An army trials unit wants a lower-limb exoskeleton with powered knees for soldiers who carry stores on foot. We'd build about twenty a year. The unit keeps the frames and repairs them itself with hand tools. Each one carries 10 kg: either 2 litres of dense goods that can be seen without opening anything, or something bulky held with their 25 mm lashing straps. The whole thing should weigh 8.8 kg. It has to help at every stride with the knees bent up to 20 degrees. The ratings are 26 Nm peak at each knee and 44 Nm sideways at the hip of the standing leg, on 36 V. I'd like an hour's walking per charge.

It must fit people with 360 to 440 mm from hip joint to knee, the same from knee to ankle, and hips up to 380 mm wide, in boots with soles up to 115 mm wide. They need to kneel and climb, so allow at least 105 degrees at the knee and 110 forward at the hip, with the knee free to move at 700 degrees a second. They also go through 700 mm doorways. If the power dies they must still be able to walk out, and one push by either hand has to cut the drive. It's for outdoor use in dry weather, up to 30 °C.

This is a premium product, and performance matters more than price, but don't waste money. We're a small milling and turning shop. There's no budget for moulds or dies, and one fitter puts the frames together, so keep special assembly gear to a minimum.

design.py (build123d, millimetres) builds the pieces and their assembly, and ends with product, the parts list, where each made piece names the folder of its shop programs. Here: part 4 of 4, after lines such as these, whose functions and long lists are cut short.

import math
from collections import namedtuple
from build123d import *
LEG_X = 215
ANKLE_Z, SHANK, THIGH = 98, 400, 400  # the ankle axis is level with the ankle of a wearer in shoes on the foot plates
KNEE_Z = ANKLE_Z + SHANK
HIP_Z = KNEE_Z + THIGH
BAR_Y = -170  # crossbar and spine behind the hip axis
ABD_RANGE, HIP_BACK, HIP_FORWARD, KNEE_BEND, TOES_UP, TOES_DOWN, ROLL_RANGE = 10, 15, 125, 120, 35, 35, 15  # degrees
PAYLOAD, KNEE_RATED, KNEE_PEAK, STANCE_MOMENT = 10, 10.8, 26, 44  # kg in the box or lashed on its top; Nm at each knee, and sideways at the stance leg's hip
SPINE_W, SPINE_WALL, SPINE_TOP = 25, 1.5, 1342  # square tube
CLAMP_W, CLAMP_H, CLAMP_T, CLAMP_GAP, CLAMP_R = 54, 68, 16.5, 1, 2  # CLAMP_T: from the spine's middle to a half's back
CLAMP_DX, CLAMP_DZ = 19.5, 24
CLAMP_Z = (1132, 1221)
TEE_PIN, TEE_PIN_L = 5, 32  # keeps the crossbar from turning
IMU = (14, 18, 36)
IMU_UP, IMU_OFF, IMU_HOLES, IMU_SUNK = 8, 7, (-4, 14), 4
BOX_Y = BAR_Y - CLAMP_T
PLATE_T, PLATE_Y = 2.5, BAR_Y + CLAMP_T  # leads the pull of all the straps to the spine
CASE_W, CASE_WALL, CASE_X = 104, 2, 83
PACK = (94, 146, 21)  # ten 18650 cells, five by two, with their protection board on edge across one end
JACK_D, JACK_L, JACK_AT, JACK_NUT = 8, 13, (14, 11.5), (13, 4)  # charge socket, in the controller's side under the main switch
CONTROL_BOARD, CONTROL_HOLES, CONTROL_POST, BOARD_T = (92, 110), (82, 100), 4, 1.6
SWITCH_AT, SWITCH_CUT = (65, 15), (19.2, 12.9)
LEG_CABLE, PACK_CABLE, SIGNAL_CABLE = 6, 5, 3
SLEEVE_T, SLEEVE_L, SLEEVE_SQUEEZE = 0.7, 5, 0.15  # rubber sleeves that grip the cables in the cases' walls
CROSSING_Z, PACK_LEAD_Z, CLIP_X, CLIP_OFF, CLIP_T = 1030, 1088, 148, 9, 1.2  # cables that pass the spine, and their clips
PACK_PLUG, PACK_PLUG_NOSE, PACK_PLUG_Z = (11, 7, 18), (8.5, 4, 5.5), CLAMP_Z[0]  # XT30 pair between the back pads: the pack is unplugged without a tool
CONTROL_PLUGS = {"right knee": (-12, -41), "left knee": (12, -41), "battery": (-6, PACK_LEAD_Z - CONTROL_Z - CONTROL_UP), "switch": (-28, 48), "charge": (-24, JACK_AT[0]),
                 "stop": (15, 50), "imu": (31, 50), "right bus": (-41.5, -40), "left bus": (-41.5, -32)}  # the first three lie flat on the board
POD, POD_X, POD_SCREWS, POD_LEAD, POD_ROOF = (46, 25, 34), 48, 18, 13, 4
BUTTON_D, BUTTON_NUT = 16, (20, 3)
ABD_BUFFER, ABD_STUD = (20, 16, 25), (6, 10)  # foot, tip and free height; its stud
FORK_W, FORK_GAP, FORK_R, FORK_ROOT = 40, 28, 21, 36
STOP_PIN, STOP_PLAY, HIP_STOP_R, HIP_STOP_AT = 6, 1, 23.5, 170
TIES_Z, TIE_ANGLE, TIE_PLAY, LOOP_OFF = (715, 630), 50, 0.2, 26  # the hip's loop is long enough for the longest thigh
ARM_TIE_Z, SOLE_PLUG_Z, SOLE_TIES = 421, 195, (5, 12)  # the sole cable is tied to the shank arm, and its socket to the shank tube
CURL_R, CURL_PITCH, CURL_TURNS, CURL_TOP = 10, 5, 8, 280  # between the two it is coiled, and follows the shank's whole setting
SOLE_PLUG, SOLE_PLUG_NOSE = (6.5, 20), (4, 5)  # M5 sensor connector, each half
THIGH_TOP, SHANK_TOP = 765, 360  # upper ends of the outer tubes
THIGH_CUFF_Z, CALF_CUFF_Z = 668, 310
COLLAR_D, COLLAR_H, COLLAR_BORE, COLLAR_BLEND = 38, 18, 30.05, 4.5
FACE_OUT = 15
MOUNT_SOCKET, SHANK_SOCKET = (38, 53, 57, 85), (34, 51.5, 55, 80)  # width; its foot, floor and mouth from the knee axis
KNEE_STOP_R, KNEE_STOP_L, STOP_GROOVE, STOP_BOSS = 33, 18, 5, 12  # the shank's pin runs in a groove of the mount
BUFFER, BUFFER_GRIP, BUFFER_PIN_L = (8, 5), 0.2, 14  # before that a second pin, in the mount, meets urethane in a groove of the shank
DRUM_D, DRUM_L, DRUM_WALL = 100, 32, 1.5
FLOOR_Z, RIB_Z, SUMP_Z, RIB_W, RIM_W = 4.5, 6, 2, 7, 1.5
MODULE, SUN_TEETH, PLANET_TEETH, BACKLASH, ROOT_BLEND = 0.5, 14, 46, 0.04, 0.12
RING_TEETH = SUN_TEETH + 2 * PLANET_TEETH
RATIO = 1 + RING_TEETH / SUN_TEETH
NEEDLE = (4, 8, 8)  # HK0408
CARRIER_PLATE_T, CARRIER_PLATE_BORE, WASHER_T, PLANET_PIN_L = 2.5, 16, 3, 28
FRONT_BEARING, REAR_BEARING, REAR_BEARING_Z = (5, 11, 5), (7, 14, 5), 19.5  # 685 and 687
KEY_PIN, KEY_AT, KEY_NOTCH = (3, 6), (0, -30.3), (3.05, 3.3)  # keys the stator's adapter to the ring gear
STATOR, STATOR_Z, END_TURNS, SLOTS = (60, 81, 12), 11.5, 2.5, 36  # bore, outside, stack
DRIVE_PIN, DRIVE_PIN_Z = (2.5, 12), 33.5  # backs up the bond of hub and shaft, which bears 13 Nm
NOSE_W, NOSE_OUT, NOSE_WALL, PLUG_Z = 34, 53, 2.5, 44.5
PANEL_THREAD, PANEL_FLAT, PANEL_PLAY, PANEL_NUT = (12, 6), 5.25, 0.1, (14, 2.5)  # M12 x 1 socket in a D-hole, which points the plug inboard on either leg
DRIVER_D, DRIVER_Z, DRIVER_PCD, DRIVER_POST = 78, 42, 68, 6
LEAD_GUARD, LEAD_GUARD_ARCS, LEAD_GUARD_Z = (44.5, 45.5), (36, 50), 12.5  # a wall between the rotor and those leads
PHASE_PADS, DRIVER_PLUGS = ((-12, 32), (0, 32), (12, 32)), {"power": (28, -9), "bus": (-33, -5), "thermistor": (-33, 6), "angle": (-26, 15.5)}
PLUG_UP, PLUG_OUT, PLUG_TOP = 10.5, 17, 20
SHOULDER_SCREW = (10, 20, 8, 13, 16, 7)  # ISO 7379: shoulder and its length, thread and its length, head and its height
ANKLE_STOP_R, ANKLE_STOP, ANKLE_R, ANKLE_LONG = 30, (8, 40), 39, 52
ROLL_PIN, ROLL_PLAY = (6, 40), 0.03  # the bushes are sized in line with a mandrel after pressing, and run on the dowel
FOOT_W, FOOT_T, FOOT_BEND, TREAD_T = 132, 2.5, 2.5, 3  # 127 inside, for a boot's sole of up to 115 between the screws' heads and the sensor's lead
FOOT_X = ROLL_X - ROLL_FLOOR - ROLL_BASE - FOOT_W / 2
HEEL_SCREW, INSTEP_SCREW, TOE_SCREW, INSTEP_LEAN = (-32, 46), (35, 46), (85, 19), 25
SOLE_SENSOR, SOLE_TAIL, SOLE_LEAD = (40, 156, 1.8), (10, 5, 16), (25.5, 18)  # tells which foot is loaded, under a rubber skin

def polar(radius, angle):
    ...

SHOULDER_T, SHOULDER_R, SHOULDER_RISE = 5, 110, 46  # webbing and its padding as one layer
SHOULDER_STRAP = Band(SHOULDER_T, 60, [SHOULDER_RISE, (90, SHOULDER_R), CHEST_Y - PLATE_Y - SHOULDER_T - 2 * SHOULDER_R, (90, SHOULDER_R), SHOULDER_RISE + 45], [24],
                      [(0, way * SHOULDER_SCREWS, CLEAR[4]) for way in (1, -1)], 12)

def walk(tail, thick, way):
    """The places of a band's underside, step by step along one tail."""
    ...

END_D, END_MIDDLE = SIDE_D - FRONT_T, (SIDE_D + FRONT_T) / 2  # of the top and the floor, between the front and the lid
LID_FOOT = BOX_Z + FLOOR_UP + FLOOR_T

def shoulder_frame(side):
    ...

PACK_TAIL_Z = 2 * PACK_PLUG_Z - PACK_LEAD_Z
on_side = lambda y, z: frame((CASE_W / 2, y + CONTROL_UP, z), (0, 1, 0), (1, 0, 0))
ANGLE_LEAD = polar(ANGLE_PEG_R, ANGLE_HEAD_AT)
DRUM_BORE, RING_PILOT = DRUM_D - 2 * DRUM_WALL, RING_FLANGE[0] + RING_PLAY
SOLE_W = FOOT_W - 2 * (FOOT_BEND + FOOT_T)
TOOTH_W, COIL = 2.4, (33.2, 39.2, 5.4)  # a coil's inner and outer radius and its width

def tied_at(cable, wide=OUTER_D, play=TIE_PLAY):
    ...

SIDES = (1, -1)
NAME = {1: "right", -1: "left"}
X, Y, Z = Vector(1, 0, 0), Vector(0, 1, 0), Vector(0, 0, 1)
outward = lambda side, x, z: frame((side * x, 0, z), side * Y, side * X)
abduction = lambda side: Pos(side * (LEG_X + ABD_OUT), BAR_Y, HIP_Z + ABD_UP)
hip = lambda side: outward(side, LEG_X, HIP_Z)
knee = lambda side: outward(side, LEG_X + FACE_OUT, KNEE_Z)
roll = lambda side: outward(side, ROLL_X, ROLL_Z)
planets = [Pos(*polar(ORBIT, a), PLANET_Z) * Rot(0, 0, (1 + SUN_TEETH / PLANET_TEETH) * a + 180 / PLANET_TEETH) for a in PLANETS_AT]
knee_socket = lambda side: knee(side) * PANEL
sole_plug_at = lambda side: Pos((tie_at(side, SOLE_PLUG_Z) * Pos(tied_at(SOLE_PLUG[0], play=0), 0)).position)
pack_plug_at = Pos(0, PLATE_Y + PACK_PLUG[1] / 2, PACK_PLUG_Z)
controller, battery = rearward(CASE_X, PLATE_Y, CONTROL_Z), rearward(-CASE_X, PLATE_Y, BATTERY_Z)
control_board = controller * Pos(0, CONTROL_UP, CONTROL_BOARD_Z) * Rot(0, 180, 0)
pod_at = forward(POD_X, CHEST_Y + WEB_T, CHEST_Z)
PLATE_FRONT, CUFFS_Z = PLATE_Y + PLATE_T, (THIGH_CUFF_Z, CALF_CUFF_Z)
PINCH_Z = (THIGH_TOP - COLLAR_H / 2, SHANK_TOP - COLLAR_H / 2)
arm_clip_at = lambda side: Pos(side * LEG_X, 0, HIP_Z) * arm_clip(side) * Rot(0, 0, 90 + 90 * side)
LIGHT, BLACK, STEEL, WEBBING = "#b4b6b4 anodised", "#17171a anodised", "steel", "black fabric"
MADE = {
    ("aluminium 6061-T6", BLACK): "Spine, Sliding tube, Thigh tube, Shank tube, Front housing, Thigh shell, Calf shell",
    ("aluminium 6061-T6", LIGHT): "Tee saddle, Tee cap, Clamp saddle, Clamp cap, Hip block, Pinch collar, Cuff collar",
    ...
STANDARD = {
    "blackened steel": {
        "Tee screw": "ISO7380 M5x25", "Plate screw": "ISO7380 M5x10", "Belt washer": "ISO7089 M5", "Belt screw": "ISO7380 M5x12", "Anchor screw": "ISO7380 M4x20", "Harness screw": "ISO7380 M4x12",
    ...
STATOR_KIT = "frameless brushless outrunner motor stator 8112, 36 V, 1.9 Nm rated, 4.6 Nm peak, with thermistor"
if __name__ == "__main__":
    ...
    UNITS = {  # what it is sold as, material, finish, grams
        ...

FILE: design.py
        "Hip washer": ("large washer ISO 7093 M6", "stainless steel 304", "stainless steel", 3),
        "Hip bearing outer ring": ("flanged ball bearing F6001-2RS 12 x 28 x 8", "bearing steel 100Cr6", STEEL, 16),
        "Hip bearing inner ring": ("flanged ball bearing F6001-2RS 12 x 28 x 8", "bearing steel 100Cr6", STEEL, 7),
        "Output bearing outer ring": ("crossed roller bearing RAU4005 40 x 51 x 5", "bearing steel 100Cr6", STEEL, 19),
        "Output bearing inner ring": ("crossed roller bearing RAU4005 40 x 51 x 5", "bearing steel 100Cr6", STEEL, 13),
        "Rear bearing outer ring": ("ball bearing 687-ZZ 7 x 14 x 5", "bearing steel 100Cr6", STEEL, 2),
        "Rear bearing inner ring": ("ball bearing 687-ZZ 7 x 14 x 5", "bearing steel 100Cr6", STEEL, 1),
        "Needle bearing": ("drawn cup needle bearing HK0408 4 x 8 x 8", "bearing steel 100Cr6", STEEL, 2),
        "Stator core": (STATOR_KIT, "electrical steel M270-35A", STEEL, 112),
        "Stator winding": (STATOR_KIT, "copper", "copper", 58),
        "Rotor magnet ring": ("frameless brushless outrunner motor rotor 8112, 42 magnets", "mild steel S235", STEEL, 70),
        "Thermal pad": ("self-adhesive thermal pad 38 x 8 x 2", "silicone", "grey rubber", 1),
        "Knee socket": ("keyed push-pull panel socket M12 x 1 with a flat, 2 x 16 A and 5 signal pins", "brass C360", "nickel", 7),
        "Knee socket nut": ("panel nut M12 x 1, 14 across flats", "brass C360", "nickel", 1.2),
        "Knee plug": ("keyed push-pull angle plug M12, 2 x 16 A and 5 signal pins, with two cable outlets", "TPU", "dark grey plastic", 10),
        "Ankle bolt": ("shoulder screw ISO 7379 10 x 20 M8", "alloy steel 42CrMo4", "blackened steel", 27),
    }
    DOWELS = {"Tee dowel": (TEE_PIN, TEE_PIN_L), "Hip stop pin": (STOP_PIN, FORK_W), "Ankle stop pin": ANKLE_STOP, "Planet pin": (NEEDLE[0], PLANET_PIN_L),
              "Knee stop pin": (STOP_PIN, KNEE_STOP_L), "Buffer pin": (STOP_PIN, BUFFER_PIN_L), "Roll pivot": ROLL_PIN, "Drive pin": DRIVE_PIN, "Key pin": KEY_PIN}
    UNITS |= {name: (f"hardened and ground dowel pin ISO 8734 {d} x {length}, 60 HRC", "bearing steel 100Cr6", STEEL, round(0.00785 * math.pi * d * d / 4 * length, 1)) for name, (d, length) in DOWELS.items()}
    pieces = {name: {"folder": name.lower().replace(" ", "_"), "material": material, "finish": finish} for (material, finish), names in MADE.items() for name in names.split(", ")}
    pieces |= {name: {"bought": bought, "finish": finish} for finish, parts in STANDARD.items() for name, bought in parts.items()}
    pieces |= {name: {"bought": bought, "material": material, "finish": finish, "grams": grams} for name, (bought, material, finish, grams) in UNITS.items()}
    pieces["Ankle stop pin"]["finish"], pieces["Wave washer"]["flexible"] = "blackened steel", True
    pieces["Ankle bolt"]["threads"] = [{"male": True, "d": 8, "pitch": 1.25, "from": [0, 0, -SHOULDER_SCREW[1]], "to": [0, 0, -SHOULDER_SCREW[1] - SHOULDER_SCREW[3]]}]
    pieces["Stop button"]["threads"] = [{"male": True, "d": BUTTON_D, "pitch": 1, "from": [0, 0, 0], "to": [0, 0, -9]}]
    pieces["Button nut"]["threads"] = [{"male": False, "d": BUTTON_D, "pitch": 1, "from": [0, 0, 0], "to": [0, 0, BUTTON_NUT[1]]}]
    pieces["Knee socket"]["threads"] = [{"male": True, "d": PANEL_THREAD[0], "pitch": 1, "from": [0, 0, 0], "to": [0, 0, -PANEL_THREAD[1]]}]
    pieces["Knee socket nut"]["threads"] = [{"male": False, "d": PANEL_THREAD[0], "pitch": 1, "from": [0, 0, 0], "to": [0, 0, PANEL_NUT[1]]}]
    pieces["Abduction buffer"]["threads"] = [{"male": True, "d": ABD_STUD[0], "pitch": 1, "from": [0, 0, 0], "to": [0, 0, -ABD_STUD[1]]}]

    # ------------------------------------------------------------ bodies and joints
    PER_LEG = {
        "Block screw": 2, "Abduction bush": 2, "Hip cross bolt": 2, "Cross nut": 5, "Hip bearing outer ring": 2, "Hip bearing inner ring": 2, "Sliding tube": 2, "Lock bolt": 2,
        "Lock nut": 2, "Socket bolt": 2, "Pinch collar": 2, "Cuff collar": 2, "Pinch screw": 4, "Cuff buckle": 2, "Cuff screw": 4, "Mount screw": 8,
        "Output screw": 6, "Washer screw": 3, "Planet pin": 3, "Planet": 3, "Needle bearing": 3, "Carrier screw": 3, "Ring screw": 6, "Driver screw": 4, "Cover screw": 4,
        "Ankle bush": 2, "Roll bush": 2, "Fork screw": 4, "Instep strap": 2, "Toe strap": 2, "Binding buckle": 2, "Binding screw": 6, "Binding washer": 6, "Binding nut": 6, "Cable tie": 2,
        "Shank tie": 2, "Knee buffer": 2, "Thrust washer": 6}

    def of(side, names):
        """A leg's copies: "Planet" is all three, "Planet 2" the second, "Cuff screw 1 2" the first two."""
        found = []
        for entry in names.split(", "):
            name = entry.rstrip("0123456789 ")
            count = PER_LEG.get(name, 1)
            picked = [int(k) for k in entry[len(name):].split()] or range(1, count + 1)
            found += [f"{NAME[side].title()} hip arm-1"] if name == "Hip arm" else [f"Cable clip-{3 + (side < 0)}"] if name == "Cable clip" else [f"{name}-{k + count * (side < 0)}" for k in picked]
        return found

    def numbered(name, *numbers):
        return [f"{name}-{k}" for k in numbers]

    bodies, joints, stops, couples, drives, joins = {"back": ["Crossbar-1"]}, [], [], [], [], []

    for s in SIDES:
        leg = NAME[s]
        bodies |= {f"{leg} {link}": of(s, names) for link, names in {
            "hip arm": "Hip arm, Abduction pin, Abduction buffer, Hip cross bolt 1, Cross nut 1, Hip stop pin, Hip bearing outer ring, Cable clip, Clip screw",
            "thigh": "Thigh eye, Hip bearing inner ring, Hip shaft, Hip washer, Hip screw, Hip cross bolt 2, Cross nut 2 3, Sliding tube 1, Thigh tube, Lock bolt 1, Lock nut 1, "
                     "Socket bolt 1, Pinch collar 1, Cuff collar 1, Pinch screw 1 2, Thigh strap, Thigh shell, Thigh liner, Cuff buckle 1, Cuff screw 1 2, Cable tie, Knee mount, "
                     "Mount screw, Front housing, Output bearing outer ring, Rear bearing outer ring, Ring gear, Key pin, Ring screw, Stator adapter, Stator core, "
                     "Stator winding, Rear housing, Thermal pad, Driver board, Driver screw, Actuator cover, Cover screw, Knee socket, Knee plug, "
                     "Knee socket nut, Buffer pin, Output seal, Bearing shim, Angle head, Wave washer, Lead guard",
            "shank": "Shank arm, Knee stop pin, Output screw, Output bearing inner ring, Carrier, Clamping washer, Washer screw, Planet pin, Carrier plate, Carrier screw, Front bearing outer ring, "
                     "Sliding tube 2, Shank tube, Lock bolt 2, Lock nut 2, Socket bolt 2, Cross nut 4 5, Ankle cross bolt, Pinch collar 2, Cuff collar 2, Pinch screw 3 4, "
                     "Calf strap, Calf shell, Calf liner, Cuff buckle 2, Cuff screw 3 4, Ankle eye, Ankle bush, Angle ring, Thrust washer, Knee buffer, Knee tie, Shank tie, Sole socket, Sole plug",
            "ankle link": "Ankle bracket, Ankle bolt, Ankle stop pin, Roll bush",
            "foot": "Foot plate, Tread, Roll fork, Roll pivot, Fork screw, Heel strap, Instep strap, Toe strap, Binding buckle, "
                    "Binding screw, Binding washer, Binding nut, Sole sensor, Sole lead sleeve",
            "rotor": "Sun shaft, Front bearing inner ring, Rear bearing inner ring, Rotor hub, Rotor magnet ring, Drive pin, Encoder magnet",
            **{f"planet {k}": f"Planet {k}, Needle bearing {k}" for k in (1, 2, 3)}}.items()}

        def hinge(name, on, moves, place, axis, **more):
            joints.append({"name": f"{leg} {name}", "type": "hinge", "on": on if on == "back" else f"{leg} {on}", "moves": f"{leg} {moves}", "at": tuple(place.position), "axis": tuple(axis), **more})

        # The four passive joints swing freely, but for the buffer that bears the stance leg's abduction; the wearer's leg is the load that moves and holds them
        # They reach the ends of their ranges with the foot off the floor; a leg swings inward only once it is ahead of the other.
        hinge("abduction", "back", "hip arm", abduction(s), -s * Y, range=[-ABD_RANGE, ABD_RANGE], holds_by="load", after={f"{leg} hip": 75, f"{leg} knee": 60})
        hinge("hip", "hip arm", "thigh", hip(s), X, range=[-HIP_BACK, HIP_FORWARD], holds_by="load", lifted=True)
        hinge("knee", "thigh", "shank", knee(s), -X, range=[0, KNEE_BEND])
        hinge("ankle", "shank", "ankle link", outward(s, LEG_X, ANKLE_Z), X, range=[-TOES_DOWN, TOES_UP], holds_by="load", lifted=True)
        hinge("ankle roll", "ankle link", "foot", roll(s), -s * Y, range=[-ROLL_RANGE, ROLL_RANGE], holds_by="load", lifted=True)
        hinge("rotor", "thigh", "rotor", knee(s) * Pos(0, 0, REAR_BEARING_Z), -X)
        for k, place in enumerate(planets, 1):
            hinge(f"planet {k}", "shank", f"planet {k}", knee(s) * place, -X)
            couples.append({"follows": f"{leg} planet {k}", "drive": f"{leg} knee", "ratio": -RING_TEETH / PLANET_TEETH, "between": of(s, f"Planet {k}, Ring gear")})
        couples.append({"follows": f"{leg} rotor", "drive": f"{leg} knee", "ratio": RATIO, "between": of(s, "Sun shaft, Planet 1")})  # the sun meshes with all three planets
        for joint, at, pair in (("abduction", -ABD_RANGE, "Hip arm, Hip block"), ("abduction", ABD_RANGE, "Hip arm, Hip block"), ("hip", -HIP_BACK, "Thigh eye, Hip stop pin"),
                                ("hip", HIP_FORWARD, "Thigh eye, Hip stop pin"), ("knee", 0, f"Buffer pin, Knee buffer {1 + (s < 0)}"), ("knee", KNEE_BEND, f"Buffer pin, Knee buffer {1 + (s > 0)}"),
                                ("ankle", -TOES_DOWN, "Ankle stop pin, Ankle eye"), ("ankle", TOES_UP, "Ankle stop pin, Ankle eye"),
                                ("ankle roll", -ROLL_RANGE, "Roll fork, Ankle bracket"), ("ankle roll", ROLL_RANGE, "Roll fork, Ankle bracket")):
            stops.append({"joint": f"{leg} {joint}", "at": at, "between": of(s, pair)})
        # 8.57 to 1, 95 per cent: the driver holds the motor to 1.33 and 3.2 of its 1.9 and 4.6 Nm, which halves its heat; 130 rad/s at 36 V. No brake: the knee swings freely without power.
        drives.append({"joint": f"{leg} knee", "by": of(s, "Stator core, Rotor magnet ring"), "rated": KNEE_RATED, "peak": KNEE_PEAK, "speed": 860, "brake": False})
        for how, pairs in {
            "press": ["Abduction bush, Hip block", "Hip stop pin, Hip arm", "Hip bearing outer ring 2, Hip arm", "Planet pin, Carrier",
                      "Front bearing outer ring, Carrier", "Knee buffer, Shank arm", "Buffer pin, Knee mount", "Output seal, Knee mount", "Key pin, Ring gear", "Knee stop pin, Shank arm",
                      "Needle bearing 1, Planet 1", "Needle bearing 2, Planet 2", "Needle bearing 3, Planet 3", "Stator adapter, Ring gear",
                      "Drive pin, Rotor hub", "Ankle bush, Ankle eye", "Ankle stop pin, Ankle bracket", "Roll bush, Ankle bracket", "Roll pivot, Roll fork", "Sole lead sleeve, Foot plate",
                      "Knee plug, Knee socket", "Sole plug, Sole socket"],  # each plug holds by its own latch
            "glue": ["Stator core, Stator adapter", "Rotor magnet ring, Rotor hub", "Encoder magnet, Rotor hub", "Front bearing inner ring, Sun shaft", "Rear bearing inner ring, Sun shaft",
                     "Output bearing outer ring, Front housing", "Rotor hub, Sun shaft", "Lead guard, Front housing", "Angle head, Front housing", "Angle ring, Shank arm", "Sole sensor, Foot plate",
                     "Thigh eye, Sliding tube 1", "Thigh tube, Knee mount", "Sliding tube 2, Shank arm", "Ankle eye, Shank tube",  # retaining compound, so that no tube rocks on its cross bolt
                     "Thermal pad, Rear housing", "Thigh liner, Thigh shell", "Calf liner, Calf shell", "Thigh strap, Thigh shell", "Calf strap, Calf shell", "Tread, Foot plate"],
            "clamp": ["Pinch collar 1, Thigh tube", "Cuff collar 1, Thigh tube", "Pinch collar 2, Shank tube", "Cuff collar 2, Shank tube", "Cable tie, Thigh tube", "Shank tie, Shank tube"],
            "tie": ["Shank tie, Sole socket", "Knee tie, Shank arm",
                    "Instep strap, Binding buckle 1", "Toe strap, Binding buckle 2"],  # wound round the bars of the buckles' ladder locks, and set there
            "sew": ["Thigh strap, Cuff buckle 1", "Calf strap, Cuff buckle 2"]}.items():  # at one end; the long tail is set in the buckle's ladder lock
            for pair in pairs:
                *some, other = of(s, pair)
                joins += [[copy, other, how] for copy in some]
    joins += [[plug, "Crossbar-1", "press"] for plug in numbered("Bar plug", 1, 2)] + [["Tee dowel-1", "Tee saddle-1", "press"], ["Spine cap-1", "Spine-1", "glue"], ["Main switch-1", "Controller case-1", "snap"]]
    joins += [[half, "Spine-1", "clamp"] for half in numbered("Clamp cap", 1, 2) + numbered("Clamp saddle", 1, 2) + ["Tee cap-1", "Tee saddle-1"]]
    joins += [[pane, side, "glue"] for pane in ("Box front-1", "Box end-1", "Box floor-1") for side in ("Box right side-1", "Box left side-1")]
    joins += [[pane, "Box front-1", "glue"] for pane in ("Box end-1", "Box floor-1")]
    joins += [["Yoke pad-1", "Back plate-1", "glue"], ["Lumbar pad-1", "Waist belt-1", "glue"]]
    joins += [[keeper, "Box right side-1", "glue"] for keeper in numbered("Lid keeper", 1, 2, 3)] + [[f"Back pad-{k}", f"Hatch-{k}", "glue"] for k in (1, 2)]
    INSERTS = {"Controller case-1": numbered("Insert", 1, 2, 3, 4, 9, 10, 11, 12, 15, 16), "Battery case-1": numbered("Insert", 5, 6, 7, 8, 17, 18), "Stop pod-1": numbered("Insert", 13, 14)}
    joins += [[insert, case, "press"] for case, inserts in INSERTS.items() for insert in inserts]  # knurled, and melted in
    joins += [["Battery socket-1", "Clamp saddle-1", "glue"], ["Battery plug-1", "Battery socket-1", "press"]]
    joins += [[sleeve, "Controller case-1", "clamp"] for sleeve in numbered("Leg cable sleeve", 1, 2) + ["Battery lead sleeve-1"] + numbered("Signal cable sleeve", 1, 2)]
    joins += [["Battery lead sleeve-2", "Battery case-1", "clamp"], ["Signal cable sleeve-3", "Stop pod-1", "press"], ["Battery foam-1", "Battery case-1", "glue"]]
    joins += [["Waist belt-1", "Belt buckle-1", "sew"]]  # at one end; the long tail is set in the buckle's ladder lock
    for k in (1, 2):
        joins += [[f"{strap}-{k}", f"Shoulder strap-{k}", "sew"] for strap in ("Shoulder tab", "Chest strap")]
        joins += [[f"Shoulder tab-{k}", f"Side buckle-{k}", "sew"], [f"Chest strap-{k}", "Chest buckle-1", "sew"]]
        joins += [[f"Side strap-{k}", f"Side buckle-{k}", "tie"]]  # wound round the bars of the buckle's ladder lock, and set there

    # ------------------------------------------------------------ order of assembly
    # Every screw that ends in a tapped metal hole is set with medium threadlocker, which has no join of its own
    # None comes near a plastic: the screws of the box, the lower clamp, the cases, the hatches, the pod, the clips and the inertial unit have a dry nylon patch instead.
    def put(names, way=None, travel=40, **more):
        return {"put": names, **({"from": tuple(way), "travel": travel} if way else {}), **more}

    def group(name, *steps):
        return {"group": name, "steps": list(steps)}

    def leg_steps(s):
        out, leg = s * X, NAME[s]
        one = lambda names, way=None, travel=40, **more: put(of(s, names), way, travel, **more)
        built = lambda name, way, travel: put([f"@{leg} {name}"], way, travel)
        instep_up = Vector(0, math.sin(math.radians(INSTEP_LEAN)), math.cos(math.radians(INSTEP_LEAN)))
        cuff_steps = lambda part, screws: [built(f"{part} strap", -out, 12), one(f"{part} shell", Z, 90), one(f"Cuff screw {screws}", -out, 20), one(f"{part} liner", Z, 100)]
        return [
            *[group(f"{leg} planet {k}", one(f"Planet {k}"), one(f"Needle bearing {k}", out, 12)) for k in (1, 2, 3)],
            group(f"{leg} carrier", one("Carrier"), one("Front bearing outer ring, Front bearing inner ring", out, 20), one("Planet pin", out, 32),
                  one("Thrust washer 1 2 3", out, 15), *[built(f"planet {k}", out, 35) for k in (1, 2, 3)], one("Thrust washer 4 5 6", out, 8), one("Carrier plate", out, 30), one("Carrier screw", out, 12),
                  one("Sun shaft", out, 20)),
            group(f"{leg} ring gear", one("Ring gear"), one("Key pin", -out, 10)),
            group(f"{leg} stator", one("Stator adapter"), built("ring gear", -out, 12), one("Wave washer", -out, 25), one("Rear bearing outer ring, Rear bearing inner ring", -out, 25),
                  one("Stator core, Stator winding", out, 22)),
            group(f"{leg} rotor", one("Rotor hub"), one("Rotor magnet ring", -out, 12)),
            group(f"{leg} cover", one("Actuator cover"), one("Knee socket", Z, 12), one("Knee socket nut", -Z, 8)),
            group(f"{leg} actuator", one("Front housing"), one("Output bearing outer ring, Output bearing inner ring", -out, 12), built("carrier", out, 50), one("Clamping washer", -out, 15),
                  one("Washer screw", -out, 12), built("stator", out, 40), one("Ring screw", -out, 12), one("Angle head", -out, 10), one("Lead guard", out, 25), built("rotor", out, 30),
                  one("Drive pin", Y, 60), one("Encoder magnet", out, 8), one("Rear housing", out, 12), one("Thermal pad", out, 8), one("Driver board", out, 8), one("Driver screw", out, 10),
                  built("cover", out, 25), one("Cover screw", out, 30)),
            group(f"{leg} thigh strut", one("Thigh tube"), one("Cuff collar 1", Z, 120), one("Pinch collar 1", Z, 30), one("Sliding tube 1", Z, 145), one("Lock bolt 1", -Y, 45), one("Lock nut 1", Y, 15),
                  one("Pinch screw 1 2", -Y, 25), one("Thigh eye", Z, 35), one("Hip cross bolt 2", -Y), one("Cross nut 2", Y, 15)),
            group(f"{leg} ankle eye", one("Ankle eye"), one("Ankle bush 1", out, 15), one("Ankle bush 2", -out, 15)),
            group(f"{leg} shank strut", one("Shank tube"), one("Cuff collar 2", Z, 75), one("Pinch collar 2", Z, 30), one("Sliding tube 2", Z, 145), one("Lock bolt 2", -Y, 45), one("Lock nut 2", Y, 15),
                  one("Pinch screw 3 4", -Y, 25), built("ankle eye", -Z, 60), one("Ankle cross bolt", -Y, 45), one("Cross nut 5", Y, 15)),
            *[group(f"{leg} {part} strap", one(buckle), one(f"{part} strap", in_place="threaded"))
              for part, buckle in (("Thigh", "Cuff buckle 1"), ("Calf", "Cuff buckle 2"), ("Instep", "Binding buckle 1"), ("Toe", "Binding buckle 2"))],
            group(f"{leg} shank arm", one("Shank arm"), one("Knee stop pin", out, 20), one("Knee buffer", out, 12), one("Angle ring", out, 12)),
            group(f"{leg} mount", one("Knee mount"), one("Output seal", -out, 8), one("Buffer pin", -out, 10), one("Bearing shim", out, 8)),
            group(f"{leg} ankle bracket", one("Ankle bracket"), one("Ankle stop pin", out, 20), one("Roll bush 1", Y, 12), one("Roll bush 2", -Y, 12),
                  one("Roll fork", -out, 20), one("Roll pivot", Y, 45)),
            group(f"{leg} foot", one("Foot plate"), one("Tread", -Z, 10), one("Sole sensor", Z, 60), one("Sole lead sleeve", out, 8),
                  built("ankle bracket", out, 15), one("Fork screw", -out, 15),
                  one("Heel strap", -Y, 30), built("Toe strap", Z, 30), built("Instep strap", instep_up, 40), one("Binding screw 1 3 5", -X, 15), one("Binding screw 2 4 6", X, 15),
                  one("Binding washer 1 3 5", X, 10), one("Binding washer 2 4 6", -X, 10), one("Binding nut 1 3 5", X, 10), one("Binding nut 2 4 6", -X, 10)),
            group(f"{leg} leg", put([f"@{leg} mount"]), built("actuator", out, 20), one("Mount screw", -out, 15), built("shank arm", -out, 20), one("Output screw", -out, 45),
                  built("thigh strut", Z, 35), built("shank strut", -Z, 35), one("Socket bolt", -Y, 50), one("Cross nut 3 4", Y, 15),
                  built("foot", -out, 35), one("Ankle bolt", out), *cuff_steps("Thigh", "1 2"), *cuff_steps("Calf", "3 4")),
            group(f"{leg} hip", one("Hip block"), one("Abduction bush 1", Y, 30), one("Abduction bush 2", -Y, 20), one("Abduction pin", -Y, 70)),
            group(f"{leg} hip arm", one("Hip arm"), one("Abduction buffer", Z, 15)),
        ]

    def hang_leg(s):
        out = s * X
        one = lambda names, way=None, travel=40, **more: put(of(s, names), way, travel, **more)
        clip_up = (arm_clip_at(s) * Pos(0, 0, 1)).position - arm_clip_at(s).position
        return [put([f"@{NAME[s]} hip"], out, 95), one("Block screw", Z, 45), one("Bar plug", out, 12), put([f"@{NAME[s]} hip arm"], Y), one("Hip cross bolt 1", -out), one("Cross nut 1", out, 15),
                one("Hip stop pin", out, 45), put([f"@{NAME[s]} leg"], -Z, 50), one("Hip bearing outer ring 1, Hip bearing inner ring 1", out, 15),
                one("Hip bearing outer ring 2, Hip bearing inner ring 2", -out, 15), one("Hip shaft", -out, 50), one("Hip washer", out, 10), one("Hip screw", out, 20),
                one("Cable clip", clip_up, 10), one("Clip screw", clip_up, 15), one("Knee plug", Z, 12), one("Sole socket", Y, 15),
                one("Cable tie, Knee tie, Shank tie", in_place="tied"), one("Sole plug", -Z, 8)]

    order = [
        *leg_steps(1), *leg_steps(-1),
        group("controller", put(["Controller case-1"]), put(INSERTS["Controller case-1"], Y, 35), put(["Controller board-1"], Y, 35), put(numbered("Controller screw", 1, 2, 3, 4), Y, 35),
              put(["Main switch-1"], X, 25), put(["Charge socket-1"], X, 18), put(["Socket nut-1"], -X, 12),
              put(numbered("Leg cable sleeve", 1, 2) + ["Battery lead sleeve-1"] + numbered("Signal cable sleeve", 1, 2), Y, 10)),
        group("battery case", put(["Battery case-1"]), put(INSERTS["Battery case-1"], Y, 10), put(["Battery foam-1"], Y, 30)),
        *[group(f"hatch {k}", put([f"Hatch-{k}"]), put([f"Back pad-{k}"], Y, 20)) for k in (1, 2)],
        group("stop", put(["Stop pod-1"]), put(INSERTS["Stop pod-1"], -Y, 10), put(["Stop button-1"], Y, 30), put(["Button nut-1"], -Y, 35), put(["Signal cable sleeve-3"], Z, 8)),
        group("belt", put(["Belt buckle-1"]), put(["Waist belt-1"], in_place="threaded")),
        *[group(f"side strap {k}", put([f"Side buckle-{k}"]), put([f"Side strap-{k}", f"Shoulder tab-{k}"], in_place="threaded")) for k in (1, 2)],
        group("chest strap", put(["Chest buckle-1"]), put(numbered("Chest strap", 1, 2), in_place="threaded")),
        group("box", put(["Box front-1"]), put(["Box end-1", "Box floor-1"], -Y, 20), put(["Box right side-1"], X, 15), put(["Box left side-1"], -X, 15), put(numbered("Lid keeper", 1, 2, 3), X, 15)),
        put(["Tee saddle-1"]), put(["Tee dowel-1"], -Y), put(["Crossbar-1"], -Y), put(["Spine-1"], -Y, 30), put(["Tee cap-1"], -Y), put(numbered("Tee screw", 1, 2, 3, 4), -Y, 30),
        put(["Clamp saddle-1"], Y, 20), put(["Clamp cap-1"], -Y, 20), put(numbered("Clamp screw", 5, 6), -Y, 30),
        put(["Clamp saddle-2"], Y, 20), put(["Clamp cap-2"], -Y, 20), put(numbered("Clamp screw", 1, 2, 3, 4), -Y, 30), put(["Spine cap-1"], Z, 50),
        put(["Inertial unit-1"], X, 15), put(numbered("Sensor screw", 1, 2), X, 25),
        *hang_leg(1), *hang_leg(-1),
        put(["Back plate-1"], Y, 20), put(numbered("Plate screw", 1, 2, 3, 4), Y, 20), put(["@controller"], -Y, 40), put(["@battery case"], -Y, 40), put(numbered("Case screw", *range(1, 9)), Y, 15),
        put(numbered("Cable clip", 1, 2), -Y, 12), put(["@belt"], Y, 15), put(numbered("Belt washer", 1, 2, 3, 4), Y, 10), put(numbered("Belt screw", 1, 2, 3, 4), Y, 20),
        put(["Battery socket-1"], Y, 15), put(numbered("Shoulder strap", 1, 2), Z, 90), put(numbered("Strap anchor", 1, 2), -Y, 15), put(numbered("Anchor screw", 1, 2, 3, 4), Y, 30),
        *[put([f"@side strap {k}"], Y, 20) for k in (1, 2)], put(numbered("Harness washer", 1, 2), Y, 10), put(numbered("Harness screw", 1, 2, 3, 4), Y, 20), put(numbered("Harness nut", *range(1, 9)), -Y, 15),
        put(["@chest strap"], Y, 15), put(["@stop"], Y, 15), put(numbered("Pod screw", 1, 2), -Y, 12),
        put(["Yoke pad-1"], Y, 15), put(["Lumbar pad-1"], Y, 15), put(["@box"], -Y, 20), *[put(numbered(name, 1, 2, 3, 4), -Y, 100) for name in ("Box sleeve", "Box rubber", "Box washer")],
        put(numbered("Box screw", 1, 2, 3, 4), -Y, 125), put(["Box lid-1"], Z, 190), put(numbered("Lid screw", 1, 2), -Y, 15),
        put(["Battery-1"], Y, 30), put(["Battery lead sleeve-2"], Y, 10), *[put([f"@hatch {k}"], Y, 20) for k in (1, 2)], put(numbered("Hatch screw", 1, 2, 3, 4), Y, 15), put(["Battery plug-1"], Z, 8),
    ]

    # ------------------------------------------------------------ cables
    def run(body, corners, radius, place=Location()):
        """A cable's way along straight lines, with an arc at each corner."""
        corners = [(place * Pos(tuple(corner))).position for corner in corners]
        ways = [(b - a).normalized() for a, b in zip(corners, corners[1:])]
        points = [(corners[0], ways[0])]
        for corner, before, after in zip(corners[1:], ways, ways[1:]):
            reach = radius * math.tan(math.radians(before.get_angle(after)) / 2)
            points += [(corner - before * reach, before), (corner + after * reach, after)]
        points.append((corners[-1], ways[-1]))
        points = [point for point, following in zip(points, points[1:] + [None]) if not following or (following[0] - point[0]).length > 0.5]
        return [[body, [round(v, 2) for v in point], [round(v, 3) for v in way]] for point, way in points]

    def cable(d, *runs, finish="black rubber"):
        return {"d": d, "finish": finish, "through": [point for part in runs for point in part]}

    def from_plug(name, d):
        """Off a plug of the controller board, to the level at which the cable lies on the back plate."""
        pad = (control_board * Pos(*CONTROL_PLUGS[name], BOARD_T)).position
        return [pad, Vector(pad.X, PLATE_Y - d / 2 - SLEEVE_T, pad.Z)]

    def flat_plug(name, d):
        """In a plug that lies flat on the controller board."""
        return (control_board * Pos(*CONTROL_PLUGS[name], BOARD_T + d / 2 + 0.3)).position

    def past_spine(d, z):
        """From right to left through the back plate's window."""
        low, high = PLATE_Y - d / 2 - SLEEVE_T, BAR_Y + SPINE_W / 2 + d / 2 + 0.3
        return [(CLAMP_W / 2, low, z), (SPINE_W / 2, high, z), (-SPINE_W / 2, high, z), (-CLAMP_W / 2, low, z)]

    def beside(s, radius, z):
        """Along a strut, on the line of its ties."""
        return (s * (LEG_X + polar(radius, TIE_ANGLE)[0]), polar(radius, TIE_ANGLE)[1], z)

    def leg_cable(s):
        leg, plug, low = NAME[s], flat_plug(f"{NAME[s]} knee", LEG_CABLE), PLATE_Y - LEG_CABLE / 2 - SLEEVE_T
        start = [plug, (plug.X, plug.Y, CROSSING_Z), (CASE_X + s * (CASE_W / 2 - 9), low, CROSSING_Z)]
        through_clip = [(CLIP_OFF, s * -way * 6, LEG_CABLE / 2 + SLEEVE_T) for way in (-1, 1)]
        over, tied = COLLAR_D / 2 + LEG_CABLE / 2 + 1, tied_at(LEG_CABLE)
        down = [(over, THIGH_TOP + 10), (over, PINCH_Z[0] - 12), (tied, TIES_Z[0] + 5), (tied, TIES_Z[0] - 10), (over, THIGH_CUFF_Z + 12), (over, THIGH_CUFF_Z - 12), (tied, TIES_Z[1] + 5), (tied, TIES_Z[1] - 8)]
        end = [(knee_socket(s) * Pos(PLUG_OUT + more, 0, PLUG_UP)).position for more in (20, 0)]
        end.insert(0, end[0] + (0, 8, 32))  # past the mouth of the mount's socket
        return cable(LEG_CABLE, run("back", start + (past_spine(LEG_CABLE, CROSSING_Z) if s < 0 else []) + [(s * (CLIP_X + 10), low, CROSSING_Z)], 19),
                     run(f"{leg} hip arm", through_clip, 19, arm_clip_at(s)),
                     run(f"{leg} hip arm", [(s * LEG_X, y, HIP_Z + FORK_R + LOOP_OFF) for y in (-FORK_R, -5)], 19),
                     run(f"{leg} thigh", [(s * LEG_X, FORK_R + 2 * LOOP_OFF, HIP_Z + z) for z in (-5, -FORK_R)], 19),
                     run(f"{leg} thigh", [beside(s, *point) for point in down] + end, 19))

    def bus_pair(s):
        """Doubles back out of the boot of the leg cable's power plug, and goes round the fuses to its own plug."""
        (x, y), (bus_x, bus_y), edge = CONTROL_PLUGS[f"{NAME[s]} knee"], CONTROL_PLUGS[f"{NAME[s]} bus"], -CONTROL_BOARD[1] / 2
        low, high, lane = BOARD_T + LEG_CABLE / 2, BOARD_T + 15 - 1.5 * s, edge - 3 + 1.5 * s
        return cable(1.6, run("back", [(x, y, low), (x, lane, low), (x, lane, high), (bus_x, lane, high), (bus_x, bus_y, high), (bus_x, bus_y, BOARD_T)], 5, control_board))

    def sole_cable(s):
        """From the knee's plug round the back of the drum, where it slackens as the knee bends; through the knee tie; coiled in front of the shank; to its socket."""
        leg, top, end = NAME[s], (knee_socket(s) * Pos(0, 0, PLUG_TOP)).position, sole_plug_at(s).position + (0, 0, SOLE_PLUG[1])
        drum, behind = s * (LEG_X + FACE_OUT + DRUM_L / 2), -DRUM_D / 2 - 2 * SIGNAL_CABLE
        over, tied = COLLAR_D / 2 + SIGNAL_CABLE / 2 + 1, s * (LEG_X + tied_at(SIGNAL_CABLE, SHANK_SOCKET[0]))
        quarters = [Vector(-s * inward, ahead) * 2 * CURL_R for inward, ahead in ((0, 0), (0, 1), (1, 1), (1, 0))]
        curl = [quarters[k % 4] + beside(s, over, CURL_TOP - k * CURL_PITCH / 4) for k in range(4 * CURL_TURNS + 1)]
        return cable(SIGNAL_CABLE, run(f"{leg} thigh", [top, top + (0, 0, 11), top + (-s * 20, -14, 11), (drum, behind, KNEE_Z + 28), (drum, behind, KNEE_Z - 10)], 10),
                     run(f"{leg} shank", [(tied + 5 * s, -14, ARM_TIE_Z + 17), (tied, 0, ARM_TIE_Z + 9), (tied, 0, ARM_TIE_Z - 10), beside(s, over, SHANK_TOP + 15),
                                          *curl, curl[-1] - (0, 0, 12), end + (0, 0, 4), end], CURL_R))

    def sole_lead(s):
        """The sensor's own: from its plug, in a bow that allows the ankle's pitch and roll, through the flange."""
        leg, tail = NAME[s], sole_plug_at(s).position - (0, 0, SOLE_PLUG[1])
        flange, (y, z) = FOOT_X + FOOT_W / 2, SOLE_LEAD
        return cable(SIGNAL_CABLE, run(f"{leg} shank", [tail, tail - (0, 0, 10), tail + (0, 12, -18)], 10),
                     run(f"{leg} foot", [(s * (flange + 22), y + 10, z + 7), (s * (flange + 15), y, z), (s * (FOOT_X + SOLE_W / 2), y, z)], 10))

    def to_pack_plug(side, z):
        """From a case's notch to its half of the battery's pair."""
        return [(side * CLAMP_DX, pack_y, z), (0, pack_plug_at.position.Y, z), pack_plug_at.position - (0, 0, side * PACK_PLUG[2])]

    def actuator_wires(s):
        body, top, lane = f"{NAME[s]} thigh", DRIVER_Z + BOARD_T, (LEAD_GUARD[1] + DRUM_BORE / 2) / 2
        wires = []
        for x, pad, d, rise in ((-12, PHASE_PADS[0], 2, 6.3), (9.5, PHASE_PADS[1], 2, 6.3), (12, PHASE_PADS[2], 2, 6.3), (-9.7, DRIVER_PLUGS["thermistor"], 1, 8.3), (-7.6, DRIVER_PLUGS["angle"], 1.4, 8.3)):
            y, low = math.sqrt(lane ** 2 - x ** 2), STATOR_Z - END_TURNS - d / 2
            start = [(*ANGLE_LEAD, SUMP_Z), (*ANGLE_LEAD, SUMP_Z + 3.2 * d), (x, y, SUMP_Z + 3.2 * d)] if pad == DRIVER_PLUGS["angle"] else [(x, COIL[0] + 2, low), (x, y, low)]
            wires.append(cable(d, run(body, [*start, (x, y, top + rise), (*pad, top + rise), (*pad, top)], 3.1 * d, knee(s))))
        for x, name, aside, d in ((-3, "power", -2.5, 1.8), (-1, "power", 2.5, 1.8), (-5, "bus", 0, 2)):
            pad = (DRIVER_PLUGS[name][0] + aside, DRIVER_PLUGS[name][1])
            wires.append(cable(d, run(body, [(x, NOSE_OUT - PANEL_THREAD[1], PLUG_Z + 3), (x, 36, PLUG_Z + 3), (x, 20 - aside, top + 8), (*pad, top + 8), (*pad, top)], 3.1 * d, knee(s))))
        return wires

    strap_edge = [place * Pos(0, SHOULDER_T / 2, SHOULDER_STRAP.wide / 2 + SIGNAL_CABLE / 2 + 0.2) for start, half, end, _ in walk(SHOULDER_STRAP.ahead[:-1], SHOULDER_T, 1)
                  for place in ((start, half, end) if half else (start,) if start.position.length == 0 else ())]
    over_shoulder = [["back", [round(v, 2) for v in (shoulder_frame(1) * place).position], [round(v, 3) for v in Plane(shoulder_frame(1) * place).x_dir]] for place in strap_edge]
    stop_start, imu_start, pack_start = from_plug("stop", SIGNAL_CABLE), from_plug("imu", SIGNAL_CABLE), flat_plug("battery", PACK_CABLE)
    switch_pad, charge_pad = ((control_board * Pos(*CONTROL_PLUGS[name], BOARD_T)).position for name in ("switch", "charge"))
    jack, pack_y = (controller * on_side(*JACK_AT) * Pos(0, 0, -JACK_L)).position, PLATE_FRONT - PACK_CABLE / 2 - SLEEVE_T
    pod_hole = (pod_at * Pos(0, POD[1] / 2, POD_LEAD)).position
    # 36 V battery (30 A) -> XT30 between the back pads -> XT30 on the board -> 20 A 58 V fuse -> relays K1 and K2 in series, each for 60 V DC -> 36 V drive rail -> a 10 A fuse for each knee (10 A peak).
    # Charge socket (2 A) -> 3 A fuse -> blocking diode -> the battery's one port. It is charged to 41 V, which leaves room for what the knees return in braking;
    # above 42 V the drivers brake in the windings instead.
    # 20 A fuse -> 1 A slow fuse -> main switch -> 10 ohm -> 5 V converter (0.5 A) -> 3.3 V (0.3 A) for processor, CAN and the low-charge buzzer; the inertial unit takes 5 V and a serial pair.
    # Main switch -> stop button -> all three coils: the button drops the drive rail, and the logic stays on. K3 precharges the rail past K2, and is open without its coil,
    # so that one welded contact never feeds the knees. After a stop, only switching off and on closes the rail again.
    # Each leg cable (2 x 0.75 mm2 and a twisted CAN pair) and each coiled sole cable (3 x 0.14 mm2) ends in the knee's plug; from its socket, leads go to the driver board's power and bus plugs.
    # The driver board feeds the stator's three phases (18 A peak of the 25 that it bears, 1.5 mm2), carries the rotor's encoder and the thigh's inertial sensor,
    # and reads the stator's thermistor, the angle head (3.3 V) and the sole sensor. No brake, no fan.
    # When the drive rail drops, a driver whose foot is loaded briefly shorts its motor's windings, on the charge in its capacitors; a swinging knee stays free.
    # Its inertial sensor's thermometer lies in the closed drum: from 45 C there the driver cuts the torque back, to none at 48 C.
    # The stop button's cable is stitched into the binding of the right shoulder strap, and the boards' mating plugs are left out
    cables = [
        *[wire for s in SIDES for wire in (leg_cable(s), bus_pair(s), sole_cable(s), sole_lead(s), *actuator_wires(s))],
        cable(PACK_CABLE, run("back", [pack_start, (CASE_X - CASE_W / 2 + 26, pack_start.Y, PACK_LEAD_Z), (CASE_X - CASE_W / 2 + 12, pack_y, PACK_LEAD_Z), *to_pack_plug(1, PACK_LEAD_Z)], 15.5)),
        cable(PACK_CABLE, run("back", [(PACK[0] / 2 - CASE_X, pack_y, PACK_TAIL_Z), *to_pack_plug(-1, PACK_TAIL_Z)], 15.5)),
        *[cable(1.4, run("back", [jack + (0, 0, way), (charge_pad.X, jack.Y, jack.Z + way), charge_pad + (0, 0, way)], 4.3)) for way in (1, -1)],
        cable(SIGNAL_CABLE, run("back", imu_start + [(imu_start[1].X, imu_start[1].Y, CLAMP_Z[1] + 5), (CLAMP_W / 2 + IMU[0], BAR_Y + IMU_OFF + 3, CLAMP_Z[1] + 5)], 10)),
        cable(SIGNAL_CABLE, run("back", stop_start + [(stop_start[1].X, stop_start[1].Y, 1240)], 10), over_shoulder,
              run("back", [pod_hole + (0, 0, 6), pod_hole - (0, 0, 5)], 10)),
        *[cable(1.4, run("back", [switch_pad + (way, 0, 0), switch_pad + (way, 8.4 + way, 0), switch_pad + (-8, 8.4 + way, 9), switch_pad + (-8, 8.4 + way, SWITCH_AT[0] - CONTROL_PLUGS["switch"][1]),
                                  switch_pad + (CASE_W / 2 - 17 + CONTROL_PLUGS["switch"][0], 8.4 + way, SWITCH_AT[0] - CONTROL_PLUGS["switch"][1])], 4.3)) for way in (1, -1)],
    ]

    def stride(lifted, hip_angle, knee_angle, out=0):
        """One leg in the air with its sole as level as the ankle allows, the other straight."""
        angles = {"hip": hip_angle, "knee": knee_angle, "ankle": max(-TOES_DOWN, min(TOES_UP, knee_angle - hip_angle)), "abduction": out, "ankle roll": -out}
        return {f"{NAME[s]} {joint}": angle * (s == lifted) for s in SIDES for joint, angle in angles.items()}

    product = {
        "name": "Powered-knee exoskeleton",
        "yearly": 20,
        "pieces": pieces, "bodies": bodies, "joins": joins, "joints": joints, "stops": stops, "couples": couples, "drives": drives,
        "tools": [{"on": "Box floor-1", "at": [0, BOX_Y - END_MIDDLE, LID_FOOT], "payload_kg": PAYLOAD}],
        "carries": [{"on": [seat], "newtons": round(9.81 * PAYLOAD)} for seat in ("Box floor-1", "Box end-1")],  # dense goods inside, or bulky ones on top
        "bends": [of(s, "Abduction buffer, Hip block") for s in SIDES],
        "balances": True,  # it walks on its wearer, who keeps the balance; taken off, it is hung up or laid down
        "cables": cables,
        "order": order,
        "show": [{"move": move, "seconds": 0.8} for s in SIDES for move in (stride(s, 18, 36), stride(s, 75, 92, 8), stride(s, 42, 28), stride(s, 0, 0))],
        "spec": {"grams": 8800, "volts": 36,
                 "loads": [{"joint": f"{NAME[s]} {joint}", "newton_metres": moment} for joint, moment in (("knee", KNEE_PEAK), ("abduction", STANCE_MOMENT)) for s in SIDES]},
    }
